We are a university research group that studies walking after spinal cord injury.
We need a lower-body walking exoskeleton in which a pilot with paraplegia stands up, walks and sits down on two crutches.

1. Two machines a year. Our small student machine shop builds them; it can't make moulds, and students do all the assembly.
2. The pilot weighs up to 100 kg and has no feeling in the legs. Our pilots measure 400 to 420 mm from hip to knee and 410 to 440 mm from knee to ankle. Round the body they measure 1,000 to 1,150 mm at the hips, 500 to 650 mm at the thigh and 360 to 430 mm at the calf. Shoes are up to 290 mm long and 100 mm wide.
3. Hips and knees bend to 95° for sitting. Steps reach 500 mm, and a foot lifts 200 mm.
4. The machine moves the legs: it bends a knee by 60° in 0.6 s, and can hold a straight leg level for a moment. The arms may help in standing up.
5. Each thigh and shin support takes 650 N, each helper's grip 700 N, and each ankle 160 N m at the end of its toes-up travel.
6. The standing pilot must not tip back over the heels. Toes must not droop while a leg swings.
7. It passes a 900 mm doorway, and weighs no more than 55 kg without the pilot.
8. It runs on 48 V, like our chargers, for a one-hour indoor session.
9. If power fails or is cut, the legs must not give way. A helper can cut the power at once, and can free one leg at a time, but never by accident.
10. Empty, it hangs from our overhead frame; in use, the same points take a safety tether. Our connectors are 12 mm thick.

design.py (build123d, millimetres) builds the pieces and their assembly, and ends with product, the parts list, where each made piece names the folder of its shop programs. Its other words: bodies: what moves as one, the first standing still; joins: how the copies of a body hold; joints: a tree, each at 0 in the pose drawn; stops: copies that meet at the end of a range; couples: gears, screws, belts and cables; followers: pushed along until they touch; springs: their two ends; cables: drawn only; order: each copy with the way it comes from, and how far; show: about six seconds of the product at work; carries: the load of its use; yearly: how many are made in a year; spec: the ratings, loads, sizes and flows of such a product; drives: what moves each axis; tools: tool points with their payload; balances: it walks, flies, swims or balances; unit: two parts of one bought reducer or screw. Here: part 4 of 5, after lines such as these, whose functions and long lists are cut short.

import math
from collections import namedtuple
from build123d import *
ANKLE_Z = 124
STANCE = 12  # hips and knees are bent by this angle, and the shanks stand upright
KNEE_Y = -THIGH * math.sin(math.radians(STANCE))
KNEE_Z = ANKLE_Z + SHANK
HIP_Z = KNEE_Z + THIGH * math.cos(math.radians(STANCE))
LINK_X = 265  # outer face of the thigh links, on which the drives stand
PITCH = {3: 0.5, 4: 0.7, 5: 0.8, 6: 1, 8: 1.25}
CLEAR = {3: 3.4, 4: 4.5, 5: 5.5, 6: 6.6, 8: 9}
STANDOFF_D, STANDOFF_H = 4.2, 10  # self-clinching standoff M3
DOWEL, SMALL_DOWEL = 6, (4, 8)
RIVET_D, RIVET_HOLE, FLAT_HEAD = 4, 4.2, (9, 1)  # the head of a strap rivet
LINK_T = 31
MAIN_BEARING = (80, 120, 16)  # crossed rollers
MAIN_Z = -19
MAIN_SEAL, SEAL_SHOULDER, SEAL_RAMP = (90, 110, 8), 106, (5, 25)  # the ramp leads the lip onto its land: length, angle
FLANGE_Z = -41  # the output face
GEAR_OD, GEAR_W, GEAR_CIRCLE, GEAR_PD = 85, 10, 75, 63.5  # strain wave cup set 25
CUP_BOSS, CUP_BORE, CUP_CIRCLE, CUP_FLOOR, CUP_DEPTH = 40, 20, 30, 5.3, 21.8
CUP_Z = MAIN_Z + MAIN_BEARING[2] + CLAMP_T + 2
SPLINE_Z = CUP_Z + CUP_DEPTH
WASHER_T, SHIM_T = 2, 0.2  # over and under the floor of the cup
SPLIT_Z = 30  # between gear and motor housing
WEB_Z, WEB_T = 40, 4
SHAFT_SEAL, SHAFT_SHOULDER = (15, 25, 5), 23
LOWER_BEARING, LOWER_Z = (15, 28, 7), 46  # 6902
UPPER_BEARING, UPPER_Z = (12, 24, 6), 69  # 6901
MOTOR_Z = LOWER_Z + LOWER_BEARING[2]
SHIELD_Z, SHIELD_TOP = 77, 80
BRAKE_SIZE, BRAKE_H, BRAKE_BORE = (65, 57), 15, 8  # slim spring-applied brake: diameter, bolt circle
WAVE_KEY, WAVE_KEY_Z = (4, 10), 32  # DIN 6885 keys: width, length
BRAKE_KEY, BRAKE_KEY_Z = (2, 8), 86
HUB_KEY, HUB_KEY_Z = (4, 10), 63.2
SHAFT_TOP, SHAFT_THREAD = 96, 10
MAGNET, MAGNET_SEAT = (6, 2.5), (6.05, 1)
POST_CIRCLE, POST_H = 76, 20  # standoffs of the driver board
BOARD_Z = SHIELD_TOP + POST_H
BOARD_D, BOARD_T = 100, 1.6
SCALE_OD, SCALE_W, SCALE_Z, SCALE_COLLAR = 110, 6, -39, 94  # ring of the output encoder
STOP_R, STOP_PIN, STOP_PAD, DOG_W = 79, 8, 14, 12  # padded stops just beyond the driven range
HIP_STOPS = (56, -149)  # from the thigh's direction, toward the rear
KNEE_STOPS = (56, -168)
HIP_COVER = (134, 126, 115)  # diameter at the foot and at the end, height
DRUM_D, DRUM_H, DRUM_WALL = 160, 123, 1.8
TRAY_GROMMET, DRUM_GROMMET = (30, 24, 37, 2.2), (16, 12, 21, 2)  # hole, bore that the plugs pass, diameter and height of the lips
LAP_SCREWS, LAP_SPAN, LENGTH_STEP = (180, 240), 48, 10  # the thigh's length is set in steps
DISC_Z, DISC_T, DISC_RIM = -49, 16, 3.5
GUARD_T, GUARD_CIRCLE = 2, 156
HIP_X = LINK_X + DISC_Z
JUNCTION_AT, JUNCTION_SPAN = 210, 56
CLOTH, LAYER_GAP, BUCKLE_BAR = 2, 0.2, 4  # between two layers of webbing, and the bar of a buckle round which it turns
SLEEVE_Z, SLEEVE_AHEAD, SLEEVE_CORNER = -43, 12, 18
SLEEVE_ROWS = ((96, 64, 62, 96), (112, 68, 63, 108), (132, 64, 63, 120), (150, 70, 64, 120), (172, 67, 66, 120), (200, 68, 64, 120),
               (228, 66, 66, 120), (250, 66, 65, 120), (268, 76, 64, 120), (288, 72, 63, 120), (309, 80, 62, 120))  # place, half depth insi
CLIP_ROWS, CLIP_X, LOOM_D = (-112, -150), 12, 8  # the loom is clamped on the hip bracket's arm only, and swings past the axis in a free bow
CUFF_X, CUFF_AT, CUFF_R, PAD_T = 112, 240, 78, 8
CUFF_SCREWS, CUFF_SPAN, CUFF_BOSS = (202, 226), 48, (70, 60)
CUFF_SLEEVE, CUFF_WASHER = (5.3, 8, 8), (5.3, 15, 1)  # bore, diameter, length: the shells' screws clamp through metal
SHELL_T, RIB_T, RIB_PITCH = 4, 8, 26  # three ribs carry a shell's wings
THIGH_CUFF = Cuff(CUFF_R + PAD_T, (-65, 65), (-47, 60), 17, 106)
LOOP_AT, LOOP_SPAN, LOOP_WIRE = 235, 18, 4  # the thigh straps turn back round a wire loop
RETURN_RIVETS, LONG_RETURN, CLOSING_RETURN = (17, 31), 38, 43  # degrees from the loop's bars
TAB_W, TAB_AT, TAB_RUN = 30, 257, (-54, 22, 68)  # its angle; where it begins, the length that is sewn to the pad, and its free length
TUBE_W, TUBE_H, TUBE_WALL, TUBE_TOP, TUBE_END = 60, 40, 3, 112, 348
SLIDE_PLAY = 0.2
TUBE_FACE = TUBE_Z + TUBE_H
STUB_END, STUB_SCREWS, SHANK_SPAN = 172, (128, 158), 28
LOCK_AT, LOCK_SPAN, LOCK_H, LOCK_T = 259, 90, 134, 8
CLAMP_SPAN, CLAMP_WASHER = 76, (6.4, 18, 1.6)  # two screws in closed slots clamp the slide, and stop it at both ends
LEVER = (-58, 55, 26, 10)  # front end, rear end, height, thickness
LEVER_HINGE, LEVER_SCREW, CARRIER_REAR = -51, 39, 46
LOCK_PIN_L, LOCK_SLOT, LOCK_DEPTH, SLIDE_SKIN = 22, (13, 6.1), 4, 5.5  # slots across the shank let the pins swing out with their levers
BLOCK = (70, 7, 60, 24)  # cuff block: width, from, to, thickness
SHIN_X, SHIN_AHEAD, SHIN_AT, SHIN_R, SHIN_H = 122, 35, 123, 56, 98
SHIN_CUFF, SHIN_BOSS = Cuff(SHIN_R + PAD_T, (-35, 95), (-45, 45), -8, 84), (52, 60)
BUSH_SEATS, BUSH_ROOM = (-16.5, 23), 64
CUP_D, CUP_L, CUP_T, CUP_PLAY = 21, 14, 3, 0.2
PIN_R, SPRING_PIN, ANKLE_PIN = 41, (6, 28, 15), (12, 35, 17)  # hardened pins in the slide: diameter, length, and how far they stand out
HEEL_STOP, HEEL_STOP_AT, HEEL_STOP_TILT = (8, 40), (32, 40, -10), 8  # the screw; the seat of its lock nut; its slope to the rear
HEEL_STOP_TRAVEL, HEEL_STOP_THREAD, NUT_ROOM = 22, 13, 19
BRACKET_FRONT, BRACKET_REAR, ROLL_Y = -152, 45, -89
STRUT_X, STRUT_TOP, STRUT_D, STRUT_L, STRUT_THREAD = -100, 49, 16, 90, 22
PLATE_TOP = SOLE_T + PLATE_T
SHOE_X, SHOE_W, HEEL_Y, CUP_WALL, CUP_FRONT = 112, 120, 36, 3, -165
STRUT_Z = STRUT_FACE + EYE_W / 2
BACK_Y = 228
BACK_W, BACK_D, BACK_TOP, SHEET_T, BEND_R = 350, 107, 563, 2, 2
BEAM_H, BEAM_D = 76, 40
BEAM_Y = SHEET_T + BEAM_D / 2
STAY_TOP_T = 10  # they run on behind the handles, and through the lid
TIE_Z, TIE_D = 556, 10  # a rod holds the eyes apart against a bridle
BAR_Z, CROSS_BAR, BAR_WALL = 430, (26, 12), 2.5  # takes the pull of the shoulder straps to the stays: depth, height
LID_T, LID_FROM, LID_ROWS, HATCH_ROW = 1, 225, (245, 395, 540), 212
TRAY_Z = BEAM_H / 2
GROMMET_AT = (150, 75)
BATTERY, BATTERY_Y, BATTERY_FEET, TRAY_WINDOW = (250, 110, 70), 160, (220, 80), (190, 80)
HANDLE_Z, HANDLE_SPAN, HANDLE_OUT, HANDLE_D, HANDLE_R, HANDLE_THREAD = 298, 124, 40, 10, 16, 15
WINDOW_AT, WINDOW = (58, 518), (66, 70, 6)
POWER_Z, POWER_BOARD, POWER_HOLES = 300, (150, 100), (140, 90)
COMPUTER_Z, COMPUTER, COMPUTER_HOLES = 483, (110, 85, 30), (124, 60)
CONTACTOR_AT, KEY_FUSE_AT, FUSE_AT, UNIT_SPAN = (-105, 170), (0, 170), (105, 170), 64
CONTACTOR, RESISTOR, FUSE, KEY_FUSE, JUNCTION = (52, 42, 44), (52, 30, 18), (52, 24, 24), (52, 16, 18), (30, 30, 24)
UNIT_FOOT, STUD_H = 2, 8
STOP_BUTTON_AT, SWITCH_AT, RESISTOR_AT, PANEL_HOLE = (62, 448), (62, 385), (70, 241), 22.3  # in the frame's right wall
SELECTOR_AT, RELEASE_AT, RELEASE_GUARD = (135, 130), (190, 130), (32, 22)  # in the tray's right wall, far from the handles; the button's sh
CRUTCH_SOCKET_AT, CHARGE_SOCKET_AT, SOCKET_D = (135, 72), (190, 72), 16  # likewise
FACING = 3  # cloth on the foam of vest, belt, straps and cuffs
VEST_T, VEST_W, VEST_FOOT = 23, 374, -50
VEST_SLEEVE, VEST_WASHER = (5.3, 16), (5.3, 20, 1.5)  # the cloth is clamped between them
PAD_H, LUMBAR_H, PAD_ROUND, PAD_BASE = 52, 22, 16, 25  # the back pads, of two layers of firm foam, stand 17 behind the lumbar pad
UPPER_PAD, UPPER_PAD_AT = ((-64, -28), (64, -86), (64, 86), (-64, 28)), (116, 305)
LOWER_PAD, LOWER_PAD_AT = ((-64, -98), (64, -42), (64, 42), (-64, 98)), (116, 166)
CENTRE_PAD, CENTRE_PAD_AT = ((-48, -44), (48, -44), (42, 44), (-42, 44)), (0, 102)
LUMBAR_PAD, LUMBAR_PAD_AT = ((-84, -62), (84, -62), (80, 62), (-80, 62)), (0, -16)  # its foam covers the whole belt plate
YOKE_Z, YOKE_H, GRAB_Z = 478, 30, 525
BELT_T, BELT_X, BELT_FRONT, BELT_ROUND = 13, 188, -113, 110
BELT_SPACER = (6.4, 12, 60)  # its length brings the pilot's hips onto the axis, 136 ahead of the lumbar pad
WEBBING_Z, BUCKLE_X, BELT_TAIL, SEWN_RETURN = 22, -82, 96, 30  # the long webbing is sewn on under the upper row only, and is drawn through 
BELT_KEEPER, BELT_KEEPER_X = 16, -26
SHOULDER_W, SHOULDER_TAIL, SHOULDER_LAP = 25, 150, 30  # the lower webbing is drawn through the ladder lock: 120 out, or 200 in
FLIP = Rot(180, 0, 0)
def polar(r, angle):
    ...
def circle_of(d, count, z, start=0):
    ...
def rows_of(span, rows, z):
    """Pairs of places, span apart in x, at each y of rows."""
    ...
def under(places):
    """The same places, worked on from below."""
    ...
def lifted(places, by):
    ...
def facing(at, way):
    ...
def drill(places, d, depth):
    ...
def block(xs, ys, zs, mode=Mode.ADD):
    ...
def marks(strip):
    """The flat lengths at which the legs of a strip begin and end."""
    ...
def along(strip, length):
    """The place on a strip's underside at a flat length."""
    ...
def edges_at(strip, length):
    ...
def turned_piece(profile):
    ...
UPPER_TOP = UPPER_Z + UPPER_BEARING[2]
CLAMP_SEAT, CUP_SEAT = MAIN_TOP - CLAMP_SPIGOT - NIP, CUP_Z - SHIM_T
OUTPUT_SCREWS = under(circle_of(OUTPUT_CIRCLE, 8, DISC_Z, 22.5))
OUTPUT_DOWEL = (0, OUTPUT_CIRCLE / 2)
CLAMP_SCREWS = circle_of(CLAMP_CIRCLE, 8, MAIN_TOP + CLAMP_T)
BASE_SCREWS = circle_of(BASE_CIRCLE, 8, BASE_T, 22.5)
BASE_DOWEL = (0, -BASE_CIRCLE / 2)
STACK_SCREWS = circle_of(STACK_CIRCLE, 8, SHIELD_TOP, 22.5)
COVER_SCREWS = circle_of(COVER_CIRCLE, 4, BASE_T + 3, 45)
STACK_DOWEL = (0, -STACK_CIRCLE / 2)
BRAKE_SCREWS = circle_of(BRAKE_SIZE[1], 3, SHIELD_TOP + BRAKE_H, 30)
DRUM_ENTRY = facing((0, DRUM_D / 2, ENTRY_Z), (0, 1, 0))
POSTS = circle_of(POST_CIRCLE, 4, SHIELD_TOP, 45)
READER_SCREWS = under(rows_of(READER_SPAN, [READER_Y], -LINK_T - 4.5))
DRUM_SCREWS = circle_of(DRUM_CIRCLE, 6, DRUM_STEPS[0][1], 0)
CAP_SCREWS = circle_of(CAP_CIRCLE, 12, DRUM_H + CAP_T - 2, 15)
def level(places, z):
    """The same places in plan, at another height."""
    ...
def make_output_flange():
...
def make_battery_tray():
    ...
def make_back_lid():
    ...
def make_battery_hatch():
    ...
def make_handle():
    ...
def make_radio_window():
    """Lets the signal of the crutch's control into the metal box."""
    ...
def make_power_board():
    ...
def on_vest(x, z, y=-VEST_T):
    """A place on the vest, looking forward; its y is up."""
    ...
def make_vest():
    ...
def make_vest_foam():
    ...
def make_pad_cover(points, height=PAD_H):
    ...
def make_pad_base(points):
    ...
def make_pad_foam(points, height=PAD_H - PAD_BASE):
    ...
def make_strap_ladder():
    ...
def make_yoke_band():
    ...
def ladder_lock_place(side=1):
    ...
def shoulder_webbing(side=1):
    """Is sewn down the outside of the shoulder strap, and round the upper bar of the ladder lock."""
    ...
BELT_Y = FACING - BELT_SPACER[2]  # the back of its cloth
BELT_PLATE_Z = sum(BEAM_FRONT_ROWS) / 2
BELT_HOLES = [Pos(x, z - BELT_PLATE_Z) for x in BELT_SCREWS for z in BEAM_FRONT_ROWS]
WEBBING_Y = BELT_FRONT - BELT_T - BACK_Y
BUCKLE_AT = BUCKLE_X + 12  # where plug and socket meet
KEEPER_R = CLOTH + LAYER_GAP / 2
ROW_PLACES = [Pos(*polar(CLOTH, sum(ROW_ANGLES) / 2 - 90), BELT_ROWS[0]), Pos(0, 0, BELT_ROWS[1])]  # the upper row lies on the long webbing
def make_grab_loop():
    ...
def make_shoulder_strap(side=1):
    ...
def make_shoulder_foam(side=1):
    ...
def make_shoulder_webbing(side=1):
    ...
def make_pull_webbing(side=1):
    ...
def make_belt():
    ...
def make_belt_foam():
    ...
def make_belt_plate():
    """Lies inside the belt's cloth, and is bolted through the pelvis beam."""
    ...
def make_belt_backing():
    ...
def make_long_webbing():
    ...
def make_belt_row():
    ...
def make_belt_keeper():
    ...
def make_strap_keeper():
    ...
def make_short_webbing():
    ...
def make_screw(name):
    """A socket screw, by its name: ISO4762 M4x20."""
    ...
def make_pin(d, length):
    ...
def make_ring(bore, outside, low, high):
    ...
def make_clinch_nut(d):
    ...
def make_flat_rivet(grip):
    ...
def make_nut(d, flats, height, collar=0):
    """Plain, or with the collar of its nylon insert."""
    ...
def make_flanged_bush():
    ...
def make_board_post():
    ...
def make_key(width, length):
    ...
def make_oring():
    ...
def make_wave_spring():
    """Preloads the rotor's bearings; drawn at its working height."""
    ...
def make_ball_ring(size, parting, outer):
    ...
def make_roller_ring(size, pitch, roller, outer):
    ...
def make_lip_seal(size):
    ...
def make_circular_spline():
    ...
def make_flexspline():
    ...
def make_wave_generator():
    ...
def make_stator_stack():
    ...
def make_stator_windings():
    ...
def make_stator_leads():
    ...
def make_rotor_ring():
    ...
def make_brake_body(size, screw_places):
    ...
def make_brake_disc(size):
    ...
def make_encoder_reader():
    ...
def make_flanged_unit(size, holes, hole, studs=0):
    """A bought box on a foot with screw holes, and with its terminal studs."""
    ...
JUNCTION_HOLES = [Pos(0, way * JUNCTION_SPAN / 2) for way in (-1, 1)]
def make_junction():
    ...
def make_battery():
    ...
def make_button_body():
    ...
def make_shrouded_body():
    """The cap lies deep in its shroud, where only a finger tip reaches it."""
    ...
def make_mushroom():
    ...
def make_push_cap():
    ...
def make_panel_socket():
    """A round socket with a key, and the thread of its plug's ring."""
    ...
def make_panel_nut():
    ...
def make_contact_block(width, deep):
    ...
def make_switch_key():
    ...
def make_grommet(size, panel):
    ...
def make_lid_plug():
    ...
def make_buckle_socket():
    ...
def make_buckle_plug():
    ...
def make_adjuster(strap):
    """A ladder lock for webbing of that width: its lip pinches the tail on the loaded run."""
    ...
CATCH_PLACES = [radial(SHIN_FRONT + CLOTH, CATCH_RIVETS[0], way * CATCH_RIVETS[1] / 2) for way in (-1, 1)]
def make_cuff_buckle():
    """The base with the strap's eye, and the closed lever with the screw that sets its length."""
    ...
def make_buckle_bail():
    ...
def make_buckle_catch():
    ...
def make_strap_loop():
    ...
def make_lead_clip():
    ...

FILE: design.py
def make_cable_clip():
    r, t = LOOM_D / 2, 1.2
    with BuildPart() as clip:
        block((0, CLIP_X + 5), (-5, 5), (0, 2 * t))
        with Locations((0, 0, r + t)):
            Cylinder(r + t, 10, rotation=(90, 0, 0))
            Cylinder(r, 10, rotation=(90, 0, 0), mode=Mode.SUBTRACT)
        drill([Pos(CLIP_X, 0, 2 * t)], 4.4, 2 * t)
    return clip.part


# ---------------------------------------------------------------- where the pieces sit

# A mount is a frame on one body; its unit names the group in which its pieces are put together.
Mount = namedtuple("Mount", "unit body side place")
Copy = namedtuple("Copy", "name piece mount place")
COPIES, PIECES = [], {}
SIDES = {1: "left", -1: "right"}
HIP_AT, KNEE_AT, ANKLE_AT = (0, HIP_Z), (KNEE_Y, KNEE_Z), (KNEE_Y, ANKLE_Z)
UP_THIGH = Vector(0, *polar(1, 90 - STANCE))


def on_axis(unit, body, x, at, y_dir):
    """A frame on a joint's axis in each leg, with z outward."""
    return [Mount(f"{name} {unit}", body if body == "pelvis" else f"{name} {body}", side, Plane((side * x, *at), x_dir=Vector(y_dir).cross(Vector(side, 0, 0)), z_dir=(side, 0, 0)).location)
            for side, name in SIDES.items()]


def upright(unit, body, x, y, z, lean=0):
    return [Mount(f"{name} {unit}", f"{name} {body}", side, Pos(side * x, y, z) * Rot(-lean, 0, 0)) for side, name in SIDES.items()]


def moved(mounts, place):
    """The same mounts, moved; the move may depend on the side."""
    return [mount._replace(place=mount.place * (place(mount.side) if callable(place) else place)) for mount in mounts]


def turned(side, angle=180):
    return Rot(0, 0, angle if side < 0 else 0)


def flipped(side):
    return Rot(0, 180 if side < 0 else 0, 0)


def at_z(z):
    return [Pos(0, 0, z)]


HIPS, KNEES = on_axis("hip", "thigh", LINK_X, HIP_AT, -UP_THIGH), on_axis("knee", "thigh", LINK_X, KNEE_AT, UP_THIGH)
BRACKETS, SHANKS = on_axis("hip", "pelvis", LINK_X, HIP_AT, FRONT), on_axis("knee", "shank", LINK_X, KNEE_AT, TOP)

DRIVES, OUTPUTS = HIPS + KNEES, BRACKETS + SHANKS
ROTORS = [mount._replace(body=mount.unit + " rotor") for mount in DRIVES]
STOPS = [mount._replace(place=mount.place * place) for mounts, angles, rear in ((HIPS, HIP_STOPS, -1), (KNEES, KNEE_STOPS, 1)) for mount in mounts for place in stop_places(angles, rear * mount.side)]
SLEEVES = moved(HIPS, lambda side: Pos(side * SLEEVE_AHEAD, 0, 0))
THIGH_CUFFS = upright("hip", "thigh", CUFF_X, -CUFF_AT * UP_THIGH.Y, HIP_Z - CUFF_AT * UP_THIGH.Z, STANCE)
SHIN_CUFFS = upright("knee", "shank", SHIN_X, KNEE_Y - SHIN_AHEAD, KNEE_Z - SHIN_AT)
TUBES = moved(SHANKS, lambda side: Pos(side * SLIDE_PLAY, 0, 0))  # the clamp screws draw the front wall onto the slide
LOCKS = moved(TUBES, lambda side: Pos(0, -LOCK_AT, TUBE_FACE) * turned(side))
SLIDES, ANKLES = on_axis("ankle", "shank", HIP_X, ANKLE_AT, TOP), on_axis("ankle", "foot", HIP_X, ANKLE_AT, TOP)
STRUTS = moved(ANKLES, lambda side: Pos(side * STRUT_X, ROLL_Y, STRUT_Z))
FEET, SHOES = upright("ankle", "foot", 0, KNEE_Y, 0), upright("ankle", "foot", SHOE_X, KNEE_Y, PLATE_TOP)
BACK = [Mount("back", "pelvis", 1, Pos(0, BACK_Y, HIP_Z))]
BACK_SIDES = on_axis("side", "pelvis", HALF, (BACK_Y, HIP_Z), TOP)

STRUT_SPAN = STRUT_TOP - ROLL_Y
STRUT_EYES = [Rot(90, 0, 0), Pos(0, STRUT_SPAN) * Rot(-90, 0, 0)]
LEVERS = [Pos(0, y, LEVER_Z) for y in LOCK_ROWS]
CUFF_PLACES = under(rows_of(CUFF_SPAN, CUFF_SCREWS, -LINK_T - CUFF_SLEEVE[2]))
LOOP_PLACE = radial(LOOP_R * math.cos(math.radians(LOOP_HALF)), LOOP_AT, THIGH_CUFF.z)
RETURN_PLACES = [radial(THIGH_CUFF.radius + 2 * CLOTH + 0.1, LOOP_AT - LOOP_HALF - angle, THIGH_CUFF.z) for angle in RETURN_RIVETS]
STACK_DOWELS = [Pos(*STACK_DOWEL, SHIELD_TOP - SMALL_DOWEL[1]), Pos(*STACK_DOWEL, SPLIT_Z + 5) * FLIP]
BELT_PLATE_PLACE = on_vest(0, BELT_PLATE_Z, -BELT_SPACER[2])
JUNCTION_PLACE = Pos(0, JUNCTION_AT, 0)
BUTTON, SWITCH = on_wall(*STOP_BUTTON_AT), on_wall(*SWITCH_AT)
SELECTOR, RELEASE, CRUTCH_PORT, CHARGE_PLUG = (on_tray(*at) for at in (SELECTOR_AT, RELEASE_AT, CRUTCH_SOCKET_AT, CHARGE_SOCKET_AT))
SHANK_CLIPS = [Pos(x, y, z) * Rot(0, 90, 0) for x, y, z in ((TUBE_W / 2 + SLIDE_PLAY, 13 - TUBE_END, DISC_Z + 4), (TUBE_W / 2 + SLIDE_PLAY, -STUB_END, DISC_Z + 4), (BLOCK[0] / 2, -33, DISC_Z - 9))]
FOOT_CLIP = Pos(SHOE_X + SHOE_W / 2 + 7, 0, PLATE_TOP) * Rot(0, 0, 90)
BUCKLE_PLACE = on_vest(BUCKLE_AT, WEBBING_Z, WEBBING_Y - CLOTH)


def for_side(places):
    """Places drawn for the left leg, and their mirror images on the right."""
    def mirrored(side):
        planes = [Plane(place) for place in places]
        return [Plane((side * p.origin.X, p.origin.Y, p.origin.Z), x_dir=(p.x_dir.X, side * p.x_dir.Y, side * p.x_dir.Z), z_dir=(side * p.z_dir.X, p.z_dir.Y, p.z_dir.Z)).location for p in planes]
    return mirrored


HEEL_STOPS = [mount._replace(body=f"{mount.unit} stop") for mount in moved(ANKLES, lambda side: for_side([HEEL_STOP_SEAT])(side)[0])]
SPRING_PACKS = ("first", "second")
CUPS = [Mount(f"{ankle.unit} {pack}", f"{ankle.unit} {pack} cup {k}", ankle.side, ankle.place * place)
        for ankle in ANKLES for pack, places in zip(SPRING_PACKS, CUP_PLACES) for k, place in enumerate(places, 1)]


def on_cuff(cuff, *places):
    """Places about the middle of a cuff's straps; the right leg has the same pieces upside down."""
    return lambda side: [Pos(0, 0, cuff.z) * flipped(side) * place for place in places or [Pos()]]


def on_shoe(binding, *places):
    """Places about the middle of a binding; the right foot has the same pieces turned round."""
    return lambda side: [Pos(0, binding.y) * turned(side) * place for place in places or [Pos()]]


def clamp_places(lift):
    return lambda side: [Pos(0, side * CLAMP_SHIFT) * place for place in lifted(clamp_slots(-1), lift)]


def pad_places(at):
    return [on_vest(side * at[0], at[1]) * turned(side) for side in SIDES]


def on_webbing(side, leg, lift=0):
    """The middle of a leg of the shoulder strap's webbing."""
    webbing = shoulder_webbing(side)
    middle = sum(marks(webbing)[leg:leg + 2]) / 2
    return along(webbing, middle) * Pos(0, sum(edges_at(webbing, middle)) / 2, CLOTH + lift)


def copies(piece, entry, shape, mounts, places=(Pos(),)):
    """A copy of the piece at each place of each mount."""
    PIECES[piece] = entry
    placed = [(mount, mount.place * place) for mount in mounts for place in (places(mount.side) if callable(places) else places)]
    COPIES.extend(Copy(f"{piece}-{k}", piece, *where) for k, where in enumerate(placed, 1))
    return [place * shape for mount, place in placed]


def made(piece, material, finish, *where, **more):
    return copies(piece, {"folder": piece.lower().replace(" ", "_"), "material": material, "finish": finish, **more}, *where)


def bought(piece, name, *where, **more):
    return copies(piece, {"bought": name, **more}, *where)


def screws(piece, name, *where, **more):
    return bought(piece, name, make_screw(name), *where, **more)


def pins(piece, d, length, *where):
    return bought(piece, f"ISO2338 {d}x{length}", make_pin(d, length), *where)


def hard_pins(piece, d, length, *where):
    grams = round(7.85e-3 * math.pi * d ** 2 / 4 * length, 1)
    return bought(piece, f"hardened dowel pin {d} m6 x {length}, steel, ISO 8734", make_pin(d, length), *where, **sold("hardened steel, 60 HRC", "ground steel", grams))


def strap_rivets(piece, grip, *where, finish="blackened steel"):
    return bought(piece, f"flat-head strap rivet {RIVET_D} x {grip} with washer, head {FLAT_HEAD[0]}, steel", make_flat_rivet(grip), *where, **sold("steel", finish, round(0.9 + 0.1 * grip, 1)), set=True)


def penny_washers(piece, size, *where):
    bore, outside, thick = size
    grams = round(7.85e-3 * math.pi * (outside ** 2 - bore ** 2) / 4 * thick, 1)
    return bought(piece, f"large or penny washer M{int(bore)}, {outside} x {thick}, zinc steel", make_ring(bore, outside, 0, thick), *where, **sold("steel", "blackened steel", grams))


def spacers(piece, size, *where):
    bore, outside, length = size
    grams = round(2.7e-3 * math.pi * (outside ** 2 - bore ** 2) / 4 * length, 1)
    return bought(piece, f"round spacer M{int(bore)}, {outside} x {length}, aluminium", make_ring(bore, outside, 0, length), *where, **sold("aluminium", BLACK, grams))


def thread(d, low, high, at=(0, 0), male=False, pitch=None):
    return {"male": male, "d": d, "pitch": pitch or PITCH[d], "from": [*at, low], "to": [*at, high]}


def heel_stop_thread(side):
    place = for_side([HEEL_STOP_SEAT])(side)[0]
    return [{**thread(HEEL_STOP[0], 0, 0), "from": list(place.position), "to": list((place * Pos(0, 0, -HEEL_STOP_THREAD)).position)}]


def sold(material, finish, grams):
    return {"material": material, "finish": finish, "grams": grams}


AL7075, AL6061, AL5052 = "aluminium 7075-T6", "aluminium 6061-T6", "aluminium 5052-H32"
BRIGHT, BLACK, PALE, BRONZE = "aluminium", "#1b1b1d anodised aluminium", "#d5d8da paint", "#6b6258 anodised aluminium"
ORANGE, WHITE, BLACK_PLASTIC = "#f2501e plastic", "white plastic", "black plastic"
BLACK_FOAM, BLACK_CLOTH, BELT_CLOTH, BLUE_CLOTH = "#121212 foam", "#161616 fabric", "#252824 fabric", "#23263e fabric"
GEAR = "strain wave reducer, cup component set 25 with Oldham coupling, 100 to 1, 67 N m"
MOTOR = "frameless torque motor 85 x 13, bore 51, 1.4 N m, Hall sensors"
BRAKE = "slim spring-applied brake 2 N m, 24 V 10 W, bore 8, 65 x 15"
ENCODER = "magnetic encoder ring and reader 110, bore 90, absolute 18 bit, 5 V"
MAIN_ROLLERS = "crossed roller bearing 80 x 120 x 16, split outer ring, 42.1 kN"
ROD_END = "rod end M8, male, right-hand, bore 8, 10 kN"
LEAD_CLIP_NAME = "self-adhesive nylon clip for a 3 mm cable, base 12 x 12"
STOP_BUTTON = "latching emergency stop mushroom 40 mm for a 22 mm hole, 2 NC, 10 A"
KEY_SWITCH = "key switch 22 mm, 2 positions, 1 NO, 60 V 5 A"
RELEASE_BUTTON = "shrouded push button 22 mm, cap 9 mm below its guard, momentary, 1 NO, 24 V 3 A"
LEG_SELECTOR = "key selector switch 22 mm, 3 positions, spring return to the middle, 2 NO, 24 V 3 A"
CRUTCH_SOCKET = "keyed panel socket 16 mm, 4 poles, 5 A"
CHARGE_SOCKET = "keyed panel socket 16 mm, 5 poles, 5 A"
RATCHET = "ratchet buckle for a 25 mm ladder strap"
BELT_BUCKLE = "flat-backed belt buckle for 50 mm webbing, side release"
SHIN_BUCKLE = "over-centre cuff buckle with an eye for 50 mm webbing, wire bail, catch and 20 mm screw adjustment"
LEFT, RIGHT = slice(0, 1), slice(1, 2)

if __name__ == "__main__":
    assembly = Compound(children=[
        *made("Pelvis beam", AL6061, BLACK, make_pelvis_beam(), BACK),  # Pelvis beam
        *made("Back frame", AL5052, PALE, make_back_frame(), BACK),  # Back frame
        *made("Back stay", AL7075, BRIGHT, make_back_stay(), BACK_SIDES, lambda side: [Pos(side * BEAM_Y, 0, -SHEET_T)]),  # Back stay
        *made("Cross bar", AL6061, BRIGHT, make_cross_bar(), BACK, [Pos(0, SHEET_T, BAR_Z)]),  # Cross bar
        *made("Eye tie", AL6061, BRIGHT, make_eye_tie(), BACK, [facing((-BETWEEN_STAYS / 2, BEAM_Y, TIE_Z), (1, 0, 0))]),  # Eye tie
        *made("Battery tray", AL5052, PALE, make_battery_tray(), BACK),  # Battery tray
        *made("Back lid", AL5052, PALE, make_back_lid(), BACK),  # Back lid
        *made("Battery hatch", AL5052, PALE, make_battery_hatch(), BACK),  # Battery hatch
        *made("Handle", AL6061, BRIGHT, make_handle(), BACK_SIDES, lambda side: [Pos(side * BEAM_Y, HANDLE_Z)]),  # Handle
        *made("Radio window", "PA12", ORANGE, make_radio_window(), BACK_SIDES, lambda side: [Pos(side * WINDOW_AT[0], WINDOW_AT[1])]),  # Radio window
        *made("Power board", "FR4", "green", make_power_board(), BACK, [inside(0, POWER_Z)]),  # Power board
        *bought("Battery", "lithium-ion battery 48 V 10 Ah 60 A with protection board, thermistor and charge port", make_battery(), BACK, [Pos(0, BATTERY_Y, TRAY_Z + SHEET_T)], **sold("cells in abs", BLACK_PLASTIC, 2450), threads=[thread(5, 0, 10, (p.position.X, p.position.Y)) for p in corners_of(BATTERY_FEET)]),  # Battery
        *bought("Computer", "fanless computer 12 V 15 W with CAN, radio, tilt sensor and 12 V outputs", make_flanged_unit(COMPUTER, corners_of(COMPUTER_HOLES), CLEAR[3]), BACK, [inside(0, COMPUTER_Z)], **sold("aluminium", BLACK, 280)),  # Computer
        *bought("Contactor", "DC contactor 100 V 50 A, coil 24 V 3 W", make_flanged_unit(CONTACTOR, UNIT_HOLES, CLEAR[3], 5), BACK, [inside(*CONTACTOR_AT)], **sold("pa6", BLACK_PLASTIC, 150)),  # Contactor
        *bought("Braking resistor", "aluminium-housed resistor 10 ohm 50 W with 85 C thermal cut-out", make_flanged_unit(RESISTOR, UNIT_HOLES, CLEAR[3], 3), BACK, [RESISTOR_PLACE], **sold("aluminium", "brass", 60)),  # Braking resistor
        *screws("Resistor screw", "ISO7380 M3x8", BACK, under(lifted(RESISTOR_HOLES, -SHEET_T))),  # Resistor screw
        *bought("Resistor nut", "ISO4032 M3", make_nut(3, 5.5, 2.4), BACK, lifted(RESISTOR_HOLES, UNIT_FOOT)),  # Resistor nut
        *bought("Key fuse", "blade fuse 58 V 5 A in its holder", make_flanged_unit(KEY_FUSE, UNIT_HOLES, CLEAR[3], 4), BACK, [inside(*KEY_FUSE_AT)], **sold("pa6", BLACK_PLASTIC, 18)),  # Key fuse
        *bought("Main fuse", "bolt-down fuse 58 V 50 A in its holder", make_flanged_unit(FUSE, UNIT_HOLES, CLEAR[3], 5), BACK, [inside(*FUSE_AT)], **sold("pa6", BLACK_PLASTIC, 45)),  # Main fuse
        *bought("Stop button body", STOP_BUTTON, make_button_body(), BACK, [BUTTON], **sold("pa6", BLACK_PLASTIC, 14), threads=[thread(22, -13, -0.5, male=True, pitch=1.5)]),  # Stop button body
        *bought("Stop button head", STOP_BUTTON, make_mushroom(), BACK, [BUTTON], **sold("pa6", "red plastic", 14)),  # Stop button head
        *bought("Stop button nut", STOP_BUTTON, make_panel_nut(), BACK, [BUTTON], **sold("pa6", "grey plastic", 4), threads=[thread(22, -SHEET_T - 6, -SHEET_T, pitch=1.5)]),  # Stop button nut
        *bought("Stop button contacts", STOP_BUTTON, make_contact_block(20, 47), BACK, [BUTTON], **sold("pa6", "grey plastic", 28)),  # Stop button contacts
        *bought("Key switch body", KEY_SWITCH, make_button_body(), BACK, [SWITCH], **sold("pa6", BLACK_PLASTIC, 12), threads=[thread(22, -13, -0.5, male=True, pitch=1.5)]),  # Key switch body
        *bought("Key switch lock", KEY_SWITCH, make_switch_key(), BACK, [SWITCH], **sold("zinc alloy", "chrome", 9)),  # Key switch lock
        *bought("Key switch nut", KEY_SWITCH, make_panel_nut(), BACK, [SWITCH], **sold("pa6", "grey plastic", 4), threads=[thread(22, -SHEET_T - 6, -SHEET_T, pitch=1.5)]),  # Key switch nut
        *bought("Key switch contacts", KEY_SWITCH, make_contact_block(20, 45), BACK, [SWITCH], **sold("pa6", "grey plastic", 20)),  # Key switch contacts
        *bought("Leg selector body", LEG_SELECTOR, make_button_body(), BACK, [SELECTOR], **sold("pa6", BLACK_PLASTIC, 12), threads=[thread(22, -13, -0.5, male=True, pitch=1.5)]),  # Leg selector body
        *bought("Leg selector lock", LEG_SELECTOR, make_switch_key(), BACK, [SELECTOR], **sold("zinc alloy", "chrome", 9)),  # Leg selector lock
        *bought("Leg selector nut", LEG_SELECTOR, make_panel_nut(), BACK, [SELECTOR], **sold("pa6", "grey plastic", 4), threads=[thread(22, -SHEET_T - 6, -SHEET_T, pitch=1.5)]),  # Leg selector nut
        *bought("Leg selector contacts", LEG_SELECTOR, make_contact_block(20, 45), BACK, [SELECTOR], **sold("pa6", "grey plastic", 28)),  # Leg selector contacts
        *bought("Release button body", RELEASE_BUTTON, make_shrouded_body(), BACK, [RELEASE], **sold("pa6", BLACK_PLASTIC, 15), threads=[thread(22, -13, -0.5, male=True, pitch=1.5)]),  # Release button body
        *bought("Release button cap", RELEASE_BUTTON, make_push_cap(), BACK, [RELEASE], **sold("pa6", "yellow plastic", 1)),  # Release button cap
        *bought("Release button nut", RELEASE_BUTTON, make_panel_nut(), BACK, [RELEASE], **sold("pa6", "grey plastic", 4), threads=[thread(22, -SHEET_T - 6, -SHEET_T, pitch=1.5)]),  # Release button nut
        *bought("Release button contacts", RELEASE_BUTTON, make_contact_block(20, 45), BACK, [RELEASE], **sold("pa6", "grey plastic", 18)),  # Release button contacts
        *bought("Crutch socket", CRUTCH_SOCKET, make_panel_socket(), BACK, [CRUTCH_PORT], **sold("zinc alloy", "nickel", 9), threads=[thread(SOCKET_D, -7.5, -0.5, male=True, pitch=1)]),  # Crutch socket
        *bought("Crutch socket nut", CRUTCH_SOCKET, make_nut(SOCKET_D, 18, 2), BACK, under(lifted([CRUTCH_PORT], -SHEET_T)), **sold("brass", "nickel", 1.3), threads=[thread(SOCKET_D, 0, 2, pitch=1)]),  # Crutch socket nut
        *bought("Charge socket", CHARGE_SOCKET, make_panel_socket(), BACK, [CHARGE_PLUG], **sold("zinc alloy", "nickel", 9), threads=[thread(SOCKET_D, -7.5, -0.5, male=True, pitch=1)]),  # Charge socket
        *bought("Charge socket nut", CHARGE_SOCKET, make_nut(SOCKET_D, 18, 2), BACK, under(lifted([CHARGE_PLUG], -SHEET_T)), **sold("brass", "nickel", 1.3), threads=[thread(SOCKET_D, 0, 2, pitch=1)]),  # Charge socket nut
        *bought("Grommet", "rubber grommet for a 30 mm hole, 30 x 24, 2 mm panel", make_grommet(TRAY_GROMMET, SHEET_T), BACK, rows_of(2 * GROMMET_AT[0], GROMMET_AT[1:], TRAY_Z + SHEET_T), **sold("rubber", "black rubber", 4), flexible=True),  # Grommet
        *bought("Frame standoff", "STANDOFF M3x10", make_ring(3, STANDOFF_D, 0, STANDOFF_H), BACK, STANDOFFS),  # Frame standoff
        *bought("Frame nut", "CLINCH M5", make_clinch_nut(5), BACK, under(lifted(VEST_NUTS + TRAY_PLACES, -SHEET_T))),  # Frame nut
        *bought("Lid nut", "CLINCH M4", make_clinch_nut(4), BACK, under(lifted(LID_PLACES + HATCH_PLACES, -SHEET_T))),  # Lid nut
        *bought("Tray nut", "CLINCH M4", make_clinch_nut(4), BACK, under(lifted(HATCH_FOOT_PLACES, -SHEET_T))),  # Tray nut
        *bought("Window insert", "INSERT M3x4", make_ring(3, 4, -4, 0), BACK_SIDES, lambda side: [Pos(side * WINDOW_AT[0], WINDOW_AT[1]) * place for place in WINDOW_HOLES]),  # Window insert
        *screws("Frame screw", "ISO7380 M6x12", BACK, BEAM_TOP_PLACES),  # Frame screw
        *screws("Stay bolt", "ISO4762 M6x90", BACK, STAY_BOLTS),  # Stay bolt
        *screws("Stay screw", "ISO7380 M5x12", BACK, lifted(STAY_PLACES, SHEET_T)),  # Stay screw
        *screws("Tie screw", "ISO7380 M5x20", BACK, TIE_PLACES),  # Tie screw
        *screws("Tray screw", "ISO7380 M5x8", BACK, lifted(TRAY_PLACES, SHEET_T)),  # Tray screw
        *screws("Battery screw", "ISO7380 M5x10", BACK, BATTERY_PLACES),  # Battery screw
        *screws("Lid screw", "ISO7380 M4x8", BACK, lifted(LID_PLACES + HATCH_PLACES + HATCH_FOOT_PLACES, LID_T)),  # Lid screw
        *screws("Handle screw", "ISO7380 M5x25", BACK, lifted(HANDLE_PLACES, STAY_TOP_T)),  # Handle screw
        *screws("Window screw", "ISO7380 M3x6", BACK, WINDOW_PLACES),  # Window screw
        *screws("Unit screw", "ISO7380 M3x8", BACK, lifted(POWER_POSTS, BOARD_T) + lifted(COMPUTER_POSTS + UNIT_POSTS, UNIT_FOOT)),  # Unit screw

        *made("Vest", "fabric", BLACK_CLOTH, make_vest(), BACK, [on_vest(0, 0, FACING - VEST_T)]),  # Vest
        *made("Vest foam", "foam", BLACK_FOAM, make_vest_foam(), BACK, [on_vest(0, 0, 0)]),  # Vest foam
        *spacers("Vest sleeve", (*VEST_SLEEVE, VEST_T - FACING), BACK, VEST_PLACES),  # Vest sleeve
        *penny_washers("Vest washer", VEST_WASHER, BACK, lifted(VEST_PLACES, VEST_T)),  # Vest washer
        *screws("Vest screw", "ISO7380 M5x35", BACK, lifted(VEST_PLACES, VEST_T + VEST_WASHER[2])),  # Vest screw
        *made("Upper pad cover", "fabric", BLACK_CLOTH, make_pad_cover(UPPER_PAD), BACK, pad_places(UPPER_PAD_AT)),  # Upper pad cover
        *made("Upper pad base", "foam", "grey foam", make_pad_base(UPPER_PAD), BACK, pad_places(UPPER_PAD_AT)),  # Upper pad base
        *made("Upper pad foam", "foam", "grey foam", make_pad_foam(UPPER_PAD), BACK, lifted(pad_places(UPPER_PAD_AT), PAD_BASE)),  # Upper pad foam
        *made("Lower pad cover", "fabric", BLACK_CLOTH, make_pad_cover(LOWER_PAD), BACK, pad_places(LOWER_PAD_AT)),  # Lower pad cover
        *made("Lower pad base", "foam", "grey foam", make_pad_base(LOWER_PAD), BACK, pad_places(LOWER_PAD_AT)),  # Lower pad base
        *made("Lower pad foam", "foam", "grey foam", make_pad_foam(LOWER_PAD), BACK, lifted(pad_places(LOWER_PAD_AT), PAD_BASE)),  # Lower pad foam
        *made("Centre pad cover", "fabric", BLACK_CLOTH, make_pad_cover(CENTRE_PAD), BACK, [on_vest(*CENTRE_PAD_AT)]),  # Centre pad cover
        *made("Centre pad base", "foam", "grey foam", make_pad_base(CENTRE_PAD), BACK, [on_vest(*CENTRE_PAD_AT)]),  # Centre pad base
        *made("Centre pad foam", "foam", "grey foam", make_pad_foam(CENTRE_PAD), BACK, lifted([on_vest(*CENTRE_PAD_AT)], PAD_BASE)),  # Centre pad foam
        *made("Lumbar pad cover", "fabric", BLACK_CLOTH, make_pad_cover(LUMBAR_PAD, LUMBAR_H), BACK, [on_vest(*LUMBAR_PAD_AT, BELT_Y - BELT_T)]),  # Lumbar pad cover
        *made("Lumbar pad foam", "foam", "grey foam", make_pad_foam(LUMBAR_PAD, LUMBAR_H), BACK, [on_vest(*LUMBAR_PAD_AT, BELT_Y - BELT_T)]),  # Lumbar pad foam
        *made("Strap ladder", "fabric", BLACK_CLOTH, make_strap_ladder(), BACK, [on_vest(0, 0)]),  # Strap ladder
        *made("Yoke band", "fabric", BLACK_CLOTH, make_yoke_band(), BACK, [on_vest(0, YOKE_Z, -VEST_T - CLOTH / 2)]),  # Yoke band
        *made("Grab loop", "fabric", BLACK_CLOTH, make_grab_loop(), BACK, [on_vest(0, GRAB_Z)]),  # Grab loop
        *made("Left shoulder strap", "fabric", BLACK_CLOTH, make_shoulder_strap(), BACK),  # Left shoulder strap
        *made("Right shoulder strap", "fabric", BLACK_CLOTH, make_shoulder_strap(-1), BACK),  # Right shoulder strap
        *made("Left shoulder foam", "foam", BLACK_FOAM, make_shoulder_foam(), BACK),  # Left shoulder foam
        *made("Right shoulder foam", "foam", BLACK_FOAM, make_shoulder_foam(-1), BACK),  # Right shoulder foam
        *made("Left shoulder webbing", "fabric", BELT_CLOTH, make_shoulder_webbing(), BACK),  # Left shoulder webbing
        *made("Right shoulder webbing", "fabric", BELT_CLOTH, make_shoulder_webbing(-1), BACK),  # Right shoulder webbing
        *made("Left pull webbing", "fabric", BELT_CLOTH, make_pull_webbing(), BACK),  # Left pull webbing
        *made("Right pull webbing", "fabric", BELT_CLOTH, make_pull_webbing(-1), BACK),  # Right pull webbing
        *bought("Strap adjuster", "ladder lock 25 mm, acetal, black", make_adjuster(SHOULDER_W), BACK, [ladder_lock_place(side) for side in SIDES], **sold("pom", BLACK_PLASTIC, 6)),  # Strap adjuster
        *made("Strap keeper", "fabric", BELT_CLOTH, make_strap_keeper(), BACK, [on_webbing(side, 2, CLOTH / 2) for side in SIDES]),  # Strap keeper
        *made("Belt", "fabric", BELT_CLOTH, make_belt(), BACK),  # Belt
        *made("Belt foam", "foam", BLACK_FOAM, make_belt_foam(), BACK),  # Belt foam
        *made("Belt plate", AL6061, BLACK, make_belt_plate(), BACK, [BELT_PLATE_PLACE]),  # Belt plate
        *made("Belt backing", AL5052, BRIGHT, make_belt_backing(), BACK, lifted([BELT_PLATE_PLACE], -FACING - SHEET_T)),  # Belt backing
        *screws("Belt screw", "ISO7380 M4x10", BACK, under(lifted([BELT_PLATE_PLACE * place for place in BELT_HOLES], -FACING - SHEET_T))),  # Belt screw
        *spacers("Belt spacer", BELT_SPACER, BACK, BEAM_FRONT_PLACES),  # Belt spacer
        *screws("Belt bolt", "ISO4762 M6x110", BACK, under(lifted(BEAM_FRONT_PLACES, -SHEET_T - BEAM_D))),  # Belt bolt
        *made("Long belt webbing", "fabric", BELT_CLOTH, make_long_webbing(), BACK),  # Long belt webbing
        *made("Short belt webbing", "fabric", BELT_CLOTH, make_short_webbing(), BACK),  # Short belt webbing
        *made("Belt row", "fabric", BLACK_CLOTH, make_belt_row(), BACK, ROW_PLACES),  # Belt row
        *made("Belt keeper", "fabric", BLACK_CLOTH, make_belt_keeper(), BACK, [Pos(BELT_KEEPER_X, WEBBING_Y - KEEPER_R)]),  # Belt keeper
        *bought("Buckle socket", BELT_BUCKLE, make_buckle_socket(), BACK, [BUCKLE_PLACE], **sold("pom", BLACK_PLASTIC, 12.2)),  # Buckle socket
        *bought("Buckle plug", BELT_BUCKLE, make_buckle_plug(), BACK, [BUCKLE_PLACE], **sold("pom", BLACK_PLASTIC, 10.8)),  # Buckle plug

        *made("Hip bracket", AL7075, BLACK, make_hip_bracket(), BRACKETS),  # Hip bracket
        *made("Hip guard", "acetal (POM)", BLACK_PLASTIC, make_hip_guard(), BRACKETS, at_z(DISC_Z - GUARD_T)),  # Hip guard
        *screws("Hip guard screw", "ISO10642 M3x6", BRACKETS, GUARD_SCREWS),  # Hip guard screw
        *bought("Loom clip", "nylon cable clamp 8 mm for one M4 screw", make_cable_clip(), BRACKETS, under([Pos(0, y, DISC_Z) for y in CLIP_ROWS]), **sold("pa6", BLACK_PLASTIC, 0.8)),  # Loom clip
        *screws("Loom clip screw", "ISO7380 M4x8", BRACKETS, under([Pos(CLIP_X, y, DISC_Z - 2.4) for y in CLIP_ROWS])),  # Loom clip screw
        *made("Loom cover", "PA12", BLACK_PLASTIC, make_loom_cover(), BRACKETS),  # Loom cover
        *screws("Loom cover screw", "ISO7380 M4x10", BRACKETS, LOOM_SCREWS),  # Loom cover screw
        *screws("Beam screw", "ISO4762 M8x30", BRACKETS, BEAM_SCREWS),  # Beam screw
        *pins("Beam dowel", DOWEL, 20, BRACKETS, lifted(BEAM_PINS, -DISC_T - 10)),  # Beam dowel
        *made("Upper thigh link", AL7075, BRIGHT, make_upper_thigh_link(), HIPS),  # Upper thigh link
        *made("Lower thigh link", AL7075, BLACK, make_lower_thigh_link(), KNEES),  # Lower thigh link
        *screws("Lap screw", "ISO4762 M6x30", HIPS, rows_of(LAP_SPAN, LAP_SCREWS, 0)),  # Lap screw

        *bought("Main seal", "rotary shaft seal 90 x 110 x 8, type A, nbr", make_lip_seal(MAIN_SEAL), DRIVES, at_z(-LINK_T), **sold("rubber", "black rubber", 55)),  # Main seal
        *bought("Main bearing outer ring", MAIN_ROLLERS, make_roller_ring(MAIN_BEARING, 99, 6.1, True), DRIVES, at_z(MAIN_Z), **sold("bearing steel", "ground steel", 402.4)),  # Main bearing outer ring
        *bought("Main bearing inner ring", MAIN_ROLLERS, make_roller_ring(MAIN_BEARING, 99, 6.1, False), OUTPUTS, at_z(MAIN_Z), **sold("bearing steel", "ground steel", 297.6)),  # Main bearing inner ring
        *made("Output flange", AL7075, BRONZE, make_output_flange(), OUTPUTS),  # Output flange
        *made("Bearing clamp", AL7075, BRIGHT, make_bearing_clamp(), OUTPUTS),  # Bearing clamp
        *screws("Clamp screw", "ISO10642 M4x12", OUTPUTS, CLAMP_SCREWS),  # Clamp screw
        *bought("Friction shim", "diamond-coated friction shim for a size 25 cup, 40 x 20 x 0.2, friction 0.5", make_cup_washer(SHIM_T), OUTPUTS, at_z(CUP_SEAT), **sold("steel", "grey steel", 1.3)),  # Friction shim
        *bought("Flexspline", GEAR, make_flexspline(), OUTPUTS, at_z(SPLINE_Z), **sold("alloy steel", "bright steel", 84)),  # Flexspline
        *made("Cup washer", "stainless steel 304", "stainless steel", make_cup_washer(), OUTPUTS, at_z(CUP_Z + CUP_FLOOR)),  # Cup washer
        *screws("Cup screw", "ISO4762 M4x16", OUTPUTS, circle_of(CUP_CIRCLE, 8, CUP_Z + CUP_FLOOR + WASHER_T)),  # Cup screw
        *screws("Output screw", "ISO10642 M6x20", OUTPUTS, OUTPUT_SCREWS),  # Output screw
        *pins("Output dowel", DOWEL, 16, OUTPUTS, [Pos(*OUTPUT_DOWEL, FLANGE_Z + 10) * FLIP]),  # Output dowel

        *bought("Encoder ring", ENCODER, make_ring(MAIN_SEAL[0], SCALE_OD, 0, SCALE_W), OUTPUTS, at_z(SCALE_Z), **sold("magnetic rim on aluminium", "black rubber", 60)),  # Encoder ring
        *bought("Encoder reader", ENCODER, make_encoder_reader(), DRIVES, **sold("zinc die casting", "zinc", 15)),  # Encoder reader
        *screws("Reader screw", "ISO4762 M3x10", DRIVES, READER_SCREWS),  # Reader screw
        *hard_pins("Stop pin", STOP_PIN, 20, STOPS, at_z(-11)),  # Stop pin
        *made("Stop pad", "rubber NBR", "black rubber", make_stop_pad(), STOPS),  # Stop pad
        *made("Gear housing", AL7075, BRIGHT, make_gear_housing(), DRIVES),  # Gear housing
        *pins("Base dowel", DOWEL, 12, DRIVES, [Pos(*BASE_DOWEL, -7)]),  # Base dowel
        *screws("Base screw", "ISO4762 M5x16", DRIVES, BASE_SCREWS),  # Base screw
        *bought("Circular spline", GEAR, make_circular_spline(), DRIVES, at_z(SPLINE_Z), **sold("cast iron", "grey steel", 210)),  # Circular spline
        *screws("Spline screw", "ISO4762 M4x16", DRIVES, circle_of(GEAR_CIRCLE, 12, SPLINE_Z + GEAR_W)),  # Spline screw
        *bought("Housing seal", "ORING 85x1.5", make_oring(), DRIVES, at_z(SPLIT_Z + ORING_ROOM[1] / 2)),  # Housing seal
        *made("Motor housing", AL7075, BRIGHT, make_motor_housing(), DRIVES),  # Motor housing
        *pins("Stack dowel", *SMALL_DOWEL, DRIVES, STACK_DOWELS),  # Stack dowel
        *bought("Shaft seal", "rotary shaft seal 15 x 25 x 5, type A, nbr", make_lip_seal(SHAFT_SEAL), DRIVES, under(at_z(WEB_Z + SHAFT_SEAL[2])), **sold("rubber", "black rubber", 3)),  # Shaft seal
        *bought("Lower bearing outer ring", "BEARING 6902", make_ball_ring(LOWER_BEARING, 19.2, True), DRIVES, at_z(LOWER_Z)),  # Lower bearing outer ring
        *bought("Lower bearing inner ring", "BEARING 6902", make_ball_ring(LOWER_BEARING, 19.2, False), ROTORS, at_z(LOWER_Z)),  # Lower bearing inner ring
        *bought("Upper bearing outer ring", "BEARING 6901", make_ball_ring(UPPER_BEARING, 15.8, True), DRIVES, at_z(UPPER_Z)),  # Upper bearing outer ring
        *bought("Upper bearing inner ring", "BEARING 6901", make_ball_ring(UPPER_BEARING, 15.8, False), ROTORS, at_z(UPPER_Z)),  # Upper bearing inner ring
        *bought("Wave spring", "wave spring washer for bearing 6901, 23.6 x 19.5 x 0.3, 35 N", make_wave_spring(), DRIVES, at_z(UPPER_TOP), **sold("spring steel", "bright steel", 0.3), flexible=True),  # Wave spring
        *bought("Stator stack", MOTOR, make_stator_stack(), DRIVES, at_z(MOTOR_Z), **sold("laminated silicon steel", "steel", 164.2)),  # Stator stack
        *bought("Stator windings", MOTOR, make_stator_windings(), DRIVES, at_z(MOTOR_Z), **sold("copper, potted", "copper", 168)),  # Stator windings
        *bought("Stator leads", MOTOR, make_stator_leads(), DRIVES, at_z(MOTOR_Z), **sold("copper wire in ptfe, glass-epoxy board", "green", 3.5)),  # Stator leads
        *bought("Rotor", MOTOR, make_rotor_ring(), ROTORS, at_z(MOTOR_Z), **sold("steel ring with neodymium magnets", "nickel", 120.4)),  # Rotor
        *made("Rotor shaft", "alloy steel 42CrMo4", "bright steel", make_rotor_shaft(), ROTORS),  # Rotor shaft
        *made("Rotor hub", AL7075, BRIGHT, make_rotor_hub(), ROTORS, [Rot(0, 0, 90)]),  # Rotor hub
        *bought("Hub key", "parallel key DIN6885 A 4 x 4 x 10, steel C45", make_key(*HUB_KEY), ROTORS, [keyway(*KEYWAYS[2][1:]).location], **sold("steel C45", "bright steel", 1.2)),  # Hub key
        *bought("Wave generator key", "parallel key DIN6885 A 4 x 4 x 10, steel C45", make_key(*WAVE_KEY), ROTORS, [keyway(*KEYWAYS[0][1:]).location], **sold("steel C45", "bright steel", 1.2)),  # Wave generator key
        *bought("Wave generator", GEAR, make_wave_generator(), ROTORS, at_z(SPLINE_Z), **sold("bearing steel", "bright steel", 126)),  # Wave generator
        *bought("End washer", "large or penny washer M4, 16 x 1.2, zinc steel", make_ring(4.3, 16, 0, 1.2), ROTORS, under(at_z(SPLINE_Z)), **sold("steel", "zinc steel", 1.8)),  # End washer
        *screws("End screw", "ISO4762 M4x10", ROTORS, under(at_z(SPLINE_Z - 1.2))),  # End screw
        *made("End shield", AL7075, BRIGHT, make_end_shield(), DRIVES),  # End shield
        *screws("Stack screw", "ISO4762 M4x60", DRIVES, STACK_SCREWS),  # Stack screw
        *bought("Brake key", "parallel key DIN6885 A 2 x 2 x 8, steel C45", make_key(*BRAKE_KEY), ROTORS, [keyway(*KEYWAYS[1][1:]).location], **sold("steel C45", "bright steel", 0.2)),  # Brake key
        *bought("Brake body", BRAKE, make_brake_body(BRAKE_SIZE, BRAKE_SCREWS), DRIVES, at_z(SHIELD_TOP), **sold("steel, copper", "zinc steel", 250)),  # Brake body
        *bought("Brake disc", BRAKE, make_brake_disc(BRAKE_SIZE), ROTORS, at_z(SHIELD_TOP), **sold("steel, lining", "grey steel", 18)),  # Brake disc
        *screws("Brake screw", "ISO7380 M3x20", DRIVES, BRAKE_SCREWS),  # Brake screw
        *bought("Rotor magnet", "MAGNET 6x2.5", turned_piece([(0, 0), (MAGNET[0] / 2, 0, 0.2), (MAGNET[0] / 2, MAGNET[1], 0.2), (0, MAGNET[1])]), ROTORS, at_z(SHAFT_TOP - MAGNET_SEAT[1])),  # Rotor magnet
        *bought("Board post", "male-female hexagon standoff M3 x 20 + 6, 5.5 across flats, brass", make_board_post(), DRIVES, POSTS, **sold("brass", "brass", 4.5), threads=[thread(3, -0.75, -6, male=True), thread(3, POST_H, POST_H - 6)]),  # Board post
        *made("Driver board", "FR4", "green", make_driver_board(), DRIVES, at_z(BOARD_Z)),  # Driver board
        *screws("Board screw", "ISO7380 M3x6", DRIVES, level(POSTS, BOARD_Z + BOARD_T)),  # Board screw

        *made("Hip cover", "PA12", ORANGE, make_hip_cover(), HIPS),  # Hip cover
        *made("Hip lid", "ABS", WHITE, make_hip_lid(), HIPS, at_z(HIP_COVER[2] - 2)),  # Hip lid
        *bought("Lid plug", "hole plug 25 mm, flat head 30, panel 0.8 to 3.2", make_lid_plug(), HIPS, at_z(HIP_COVER[2]), **sold("pa66", BLACK_PLASTIC, 2)),  # Lid plug
        *screws("Hip cover screw", "ISO7380 M3x8", HIPS, COVER_SCREWS),  # Hip cover screw
        *made("Knee drum", AL6061, "polished aluminium", make_knee_drum(), KNEES),  # Knee drum
        *screws("Drum screw", "ISO4762 M4x20", KNEES, DRUM_SCREWS, finish="stainless steel"),  # Drum screw
        *bought("Drum grommet", "rubber grommet for a 16 mm hole, 16 x 12, 2 mm panel", make_grommet(DRUM_GROMMET, DRUM_WALL + 0.2), KNEES, [DRUM_ENTRY], **sold("rubber", "black rubber", 1.2), flexible=True),  # Drum grommet
        *made("Knee cap", "PA12", ORANGE, make_knee_cap(), KNEES),  # Knee cap
        *screws("Knee cap screw", "ISO7380 M3x12", KNEES, CAP_SCREWS, finish="stainless steel"),  # Knee cap screw
        *bought("Loom junction", "sealed splitter box, 48 V 30 A with sensor poles and a CAN terminator, 6 keyed sockets", make_junction(), HIPS, [JUNCTION_PLACE], **sold("pa6", BLACK_PLASTIC, 50)),  # Loom junction
        *screws("Junction screw", "ISO7380 M4x10", HIPS, [JUNCTION_PLACE * place for place in lifted(JUNCTION_HOLES, UNIT_FOOT)]),  # Junction screw
        *made("Thigh shroud", "PA12", BLACK_PLASTIC, make_thigh_shroud(), HIPS),  # Thigh shroud
        *screws("Shroud screw", "ISO7380 M4x10", HIPS, SHROUD_PLACES),  # Shroud screw
        *made("Thigh sleeve", "fabric", BLACK_CLOTH, make_thigh_sleeve(), SLEEVES),  # Thigh sleeve
        *made("Sleeve lining", "fabric", BLACK_CLOTH, make_sleeve_lining(), SLEEVES, lambda side: [Pos(0, 0, SLEEVE_Z - CLOTH / 2) * flipped(side)]),  # Sleeve lining
        *made("Left thigh panel", "PA12", WHITE, make_thigh_panel(), HIPS[LEFT], at_z(SLEEVE_ROWS[-1][3])),  # Left thigh panel
        *made("Right thigh panel", "PA12", WHITE, make_thigh_panel(-1), HIPS[RIGHT], at_z(SLEEVE_ROWS[-1][3])),  # Right thigh panel
        *made("Hip hood", "fabric", BLACK_CLOTH, make_hip_hood(), HIPS, lambda side: [Plane((0, 0, 0), x_dir=TOP, z_dir=(-side, 0, 0)).location]),  # Hip hood
        *made("Left hood band", "fabric", BLACK_CLOTH, make_hood_band(), HIPS[LEFT]),  # Left hood band
        *made("Right hood band", "fabric", BLACK_CLOTH, make_hood_band(-1), HIPS[RIGHT]),  # Right hood band
        *made("Thigh shell", "PA12", BLACK_PLASTIC, make_thigh_shell(), moved(THIGH_CUFFS, turned)),  # Thigh shell
        *spacers("Thigh shell sleeve", CUFF_SLEEVE, HIPS, lifted(CUFF_PLACES, -CUFF_SLEEVE[2])),  # Thigh shell sleeve
        *penny_washers("Thigh shell washer", CUFF_WASHER, HIPS, CUFF_PLACES),  # Thigh shell washer
        *screws("Thigh shell screw", "ISO7380 M5x20", HIPS, lifted(CUFF_PLACES, CUFF_WASHER[2])),  # Thigh shell screw
        *made("Thigh pad", "fabric", BLACK_CLOTH, make_thigh_pad(), THIGH_CUFFS),  # Thigh pad
        *made("Thigh foam", "foam", BLACK_FOAM, make_thigh_foam(), THIGH_CUFFS),  # Thigh foam
        *made("Upper thigh hem", "fabric", BLACK_CLOTH, make_thigh_hem(1), THIGH_CUFFS),  # Upper thigh hem
        *made("Lower thigh hem", "fabric", BLACK_CLOTH, make_thigh_hem(-1), THIGH_CUFFS),  # Lower thigh hem
        *made("Thigh strap", "fabric", BLUE_CLOTH, make_thigh_strap(), THIGH_CUFFS, on_cuff(THIGH_CUFF)),  # Thigh strap
        *made("Closing strap", "fabric", BLUE_CLOTH, make_closing_strap(), THIGH_CUFFS, on_cuff(THIGH_CUFF, FLIP)),  # Closing strap
        *strap_rivets("Thigh strap rivet", CLOTH + SHELL_T, THIGH_CUFFS, for_side(shell_rivets(THIGH_CUFF, 1))),  # Thigh strap rivet
        *strap_rivets("Closing strap rivet", CLOTH + SHELL_T, THIGH_CUFFS, for_side(shell_rivets(THIGH_CUFF, 0))),  # Closing strap rivet
        *strap_rivets("Return rivet", 2 * CLOTH, THIGH_CUFFS, for_side(RETURN_PLACES), finish="nickel"),  # Return rivet
        *made("Thigh tab", "fabric", BLUE_CLOTH, make_thigh_tab(), THIGH_CUFFS, lambda side: [Rot(0, 0, 270 + side * (TAB_AT - 270))]),  # Thigh tab
        *bought("Thigh strap loop", "welded strap loop 50 mm, wire 4, steel, black", make_strap_loop(), THIGH_CUFFS, for_side([LOOP_PLACE]), **sold("steel", "blackened steel", 14)),  # Thigh strap loop

        *made("Knee disc", AL7075, BLACK, make_knee_disc(), SHANKS),  # Knee disc
        *made("Knee guard", "acetal (POM)", BLACK_PLASTIC, make_knee_guard(), SHANKS, at_z(DISC_Z - GUARD_T)),  # Knee guard
        *screws("Knee guard screw", "ISO7380 M5x10", SHANKS, under(at_z(DISC_Z - GUARD_T))),  # Knee guard screw
        *made("Left cuff block", AL6061, BRIGHT, make_cuff_block(), SHANKS[LEFT]),  # Left cuff block
        *made("Right cuff block", AL6061, BRIGHT, make_cuff_block(-1), SHANKS[RIGHT]),  # Right cuff block
        *screws("Cuff block screw", "ISO4762 M5x25", SHANKS, BLOCK_PLACES, finish="stainless steel"),  # Cuff block screw
        *made("Shank tube", AL6061, BRIGHT, make_shank_tube(), TUBES),  # Shank tube
        *made("Shank filler", AL6061, BRIGHT, make_shank_filler(), SHANKS),  # Shank filler
        *screws("Stub screw", "ISO7380 M5x35", SHANKS, STUB_PLACES, finish="stainless steel"),  # Stub screw
        *made("Lock carrier", "PA12", BLACK_PLASTIC, make_lock_carrier(), LOCKS),  # Lock carrier
        *screws("Carrier screw", "ISO7380 M3x10", LOCKS, CARRIER_SCREWS),  # Carrier screw
        *bought("Lever insert", "INSERT M5x10", make_ring(5, 6, -10, 0), LOCKS, [place * Pos(LEVER_SCREW, 0) for place in LEVERS]),  # Lever insert
        *made("Lock lever", AL6061, BRIGHT, make_lock_lever(), LOCKS, LEVERS),  # Lock lever
        *pins("Lock pin", DOWEL, LOCK_PIN_L, LOCKS, level(LEVERS, LOCK_PIN_Z)),  # Lock pin
        *pins("Lever hinge pin", 4, 40, LOCKS, [facing((LEVER_HINGE, y - math.copysign(20, y), LEVER_MID), (0, y, 0)) for y in LOCK_ROWS]),  # Lever hinge pin
        *screws("Lever screw", "ISO4762 M5x20", LOCKS, [place * Pos(LEVER_SCREW, 0, LEVER[3]) for place in LEVERS]),  # Lever screw
        *penny_washers("Slide washer", CLAMP_WASHER, LOCKS, clamp_places(0)),  # Slide washer
        *screws("Slide screw", "ISO4762 M6x16", LOCKS, clamp_places(CLAMP_WASHER[2]), finish="stainless steel"),  # Slide screw
        *bought("Shank lead clip", LEAD_CLIP_NAME, make_lead_clip(), SHANKS, for_side(SHANK_CLIPS), **sold("pa6", BLACK_PLASTIC, 0.3)),  # Shank lead clip
        *made("Left shin shell", "PA12", BLACK_PLASTIC, make_shin_shell(), SHIN_CUFFS[LEFT]),  # Left shin shell
        *made("Right shin shell", "PA12", BLACK_PLASTIC, make_shin_shell(-1), SHIN_CUFFS[RIGHT]),  # Right shin shell
        *spacers("Shin shell sleeve", CUFF_SLEEVE, SHANKS, lifted(SHIN_PLACES, -CUFF_SLEEVE[2])),  # Shin shell sleeve
        *penny_washers("Shin shell washer", CUFF_WASHER, SHANKS, SHIN_PLACES),  # Shin shell washer
        *screws("Shin shell screw", "ISO7380 M5x20", SHANKS, lifted(SHIN_PLACES, CUFF_WASHER[2])),  # Shin shell screw
        *made("Shin pad", "fabric", BLACK_CLOTH, make_shin_pad(), SHIN_CUFFS),  # Shin pad
        *made("Shin foam", "foam", BLACK_FOAM, make_shin_foam(), SHIN_CUFFS),  # Shin foam
        *made("Shin strap", "fabric", BLACK_CLOTH, make_shin_strap(), SHIN_CUFFS, on_cuff(SHIN_CUFF)),  # Shin strap
        *made("Catch strap", "fabric", BLACK_CLOTH, make_catch_strap(), SHIN_CUFFS, on_cuff(SHIN_CUFF, FLIP)),  # Catch strap
        *strap_rivets("Shin strap rivet", CLOTH + SHELL_T, SHIN_CUFFS, for_side(shell_rivets(SHIN_CUFF, 1))),  # Shin strap rivet
        *strap_rivets("Catch strap rivet", CLOTH + SHELL_T, SHIN_CUFFS, for_side(shell_rivets(SHIN_CUFF, 0))),  # Catch strap rivet
        *bought("Shin buckle", SHIN_BUCKLE, make_cuff_buckle(), SHIN_CUFFS, on_cuff(SHIN_CUFF), **sold("aluminium", BLACK, 24)),  # Shin buckle
        *bought("Shin buckle loop", SHIN_BUCKLE, make_buckle_bail(), SHIN_CUFFS, on_cuff(SHIN_CUFF), **sold("stainless steel", "stainless steel", 12)),  # Shin buckle loop
        *bought("Shin buckle catch", SHIN_BUCKLE, make_buckle_catch(), SHIN_CUFFS, on_cuff(SHIN_CUFF), **sold("aluminium", BLACK, 5)),  # Shin buckle catch
        *strap_rivets("Catch rivet", 2 * CLOTH, SHIN_CUFFS, on_cuff(SHIN_CUFF, *CATCH_PLACES), finish="nickel"),  # Catch rivet

        *made("Ankle slide", AL7075, BRIGHT, make_ankle_slide(), SLIDES),  # Ankle slide
        *bought("Ankle bush", "flanged composite bush 30 x 34 x 16, flange 42", make_flanged_bush(), SLIDES, [Pos(0, 0, BUSH_SEATS[0]) * FLIP, Pos(0, 0, BUSH_SEATS[1])], **sold("mild steel strip with sintered bronze and PTFE lining", "tin-plated steel", 31.29)),  # Ankle bush
        *made("Ankle cover", AL7075, BRONZE, make_ankle_cover(), SLIDES),  # Ankle cover
        *screws("Ankle cover screw", "ISO10642 M3x8", SLIDES, ANKLE_COVER_SCREWS),  # Ankle cover screw
        *hard_pins("Ankle stop pin", *ANKLE_PIN[:2], SLIDES, lifted([ANKLE_PIN_PLACE], ANKLE_PIN[2] - ANKLE_PIN[1])),  # Ankle stop pin
        *hard_pins("Ankle spring pin", *SPRING_PIN[:2], SLIDES, lifted(SPRING_PINS, SPRING_PIN[2] - SPRING_PIN[1])),  # Ankle spring pin
        *made("Spring cup", "alloy steel 42CrMo4", "blackened steel", make_spring_cup(), CUPS),  # Spring cup
        *made("Ankle spring", "spring steel", "spring steel", make_ankle_spring(), [cup._replace(body=f"{SIDES[cup.side]} foot") for cup in CUPS[::2]], under(at_z(-CUP_T))),  # Ankle spring
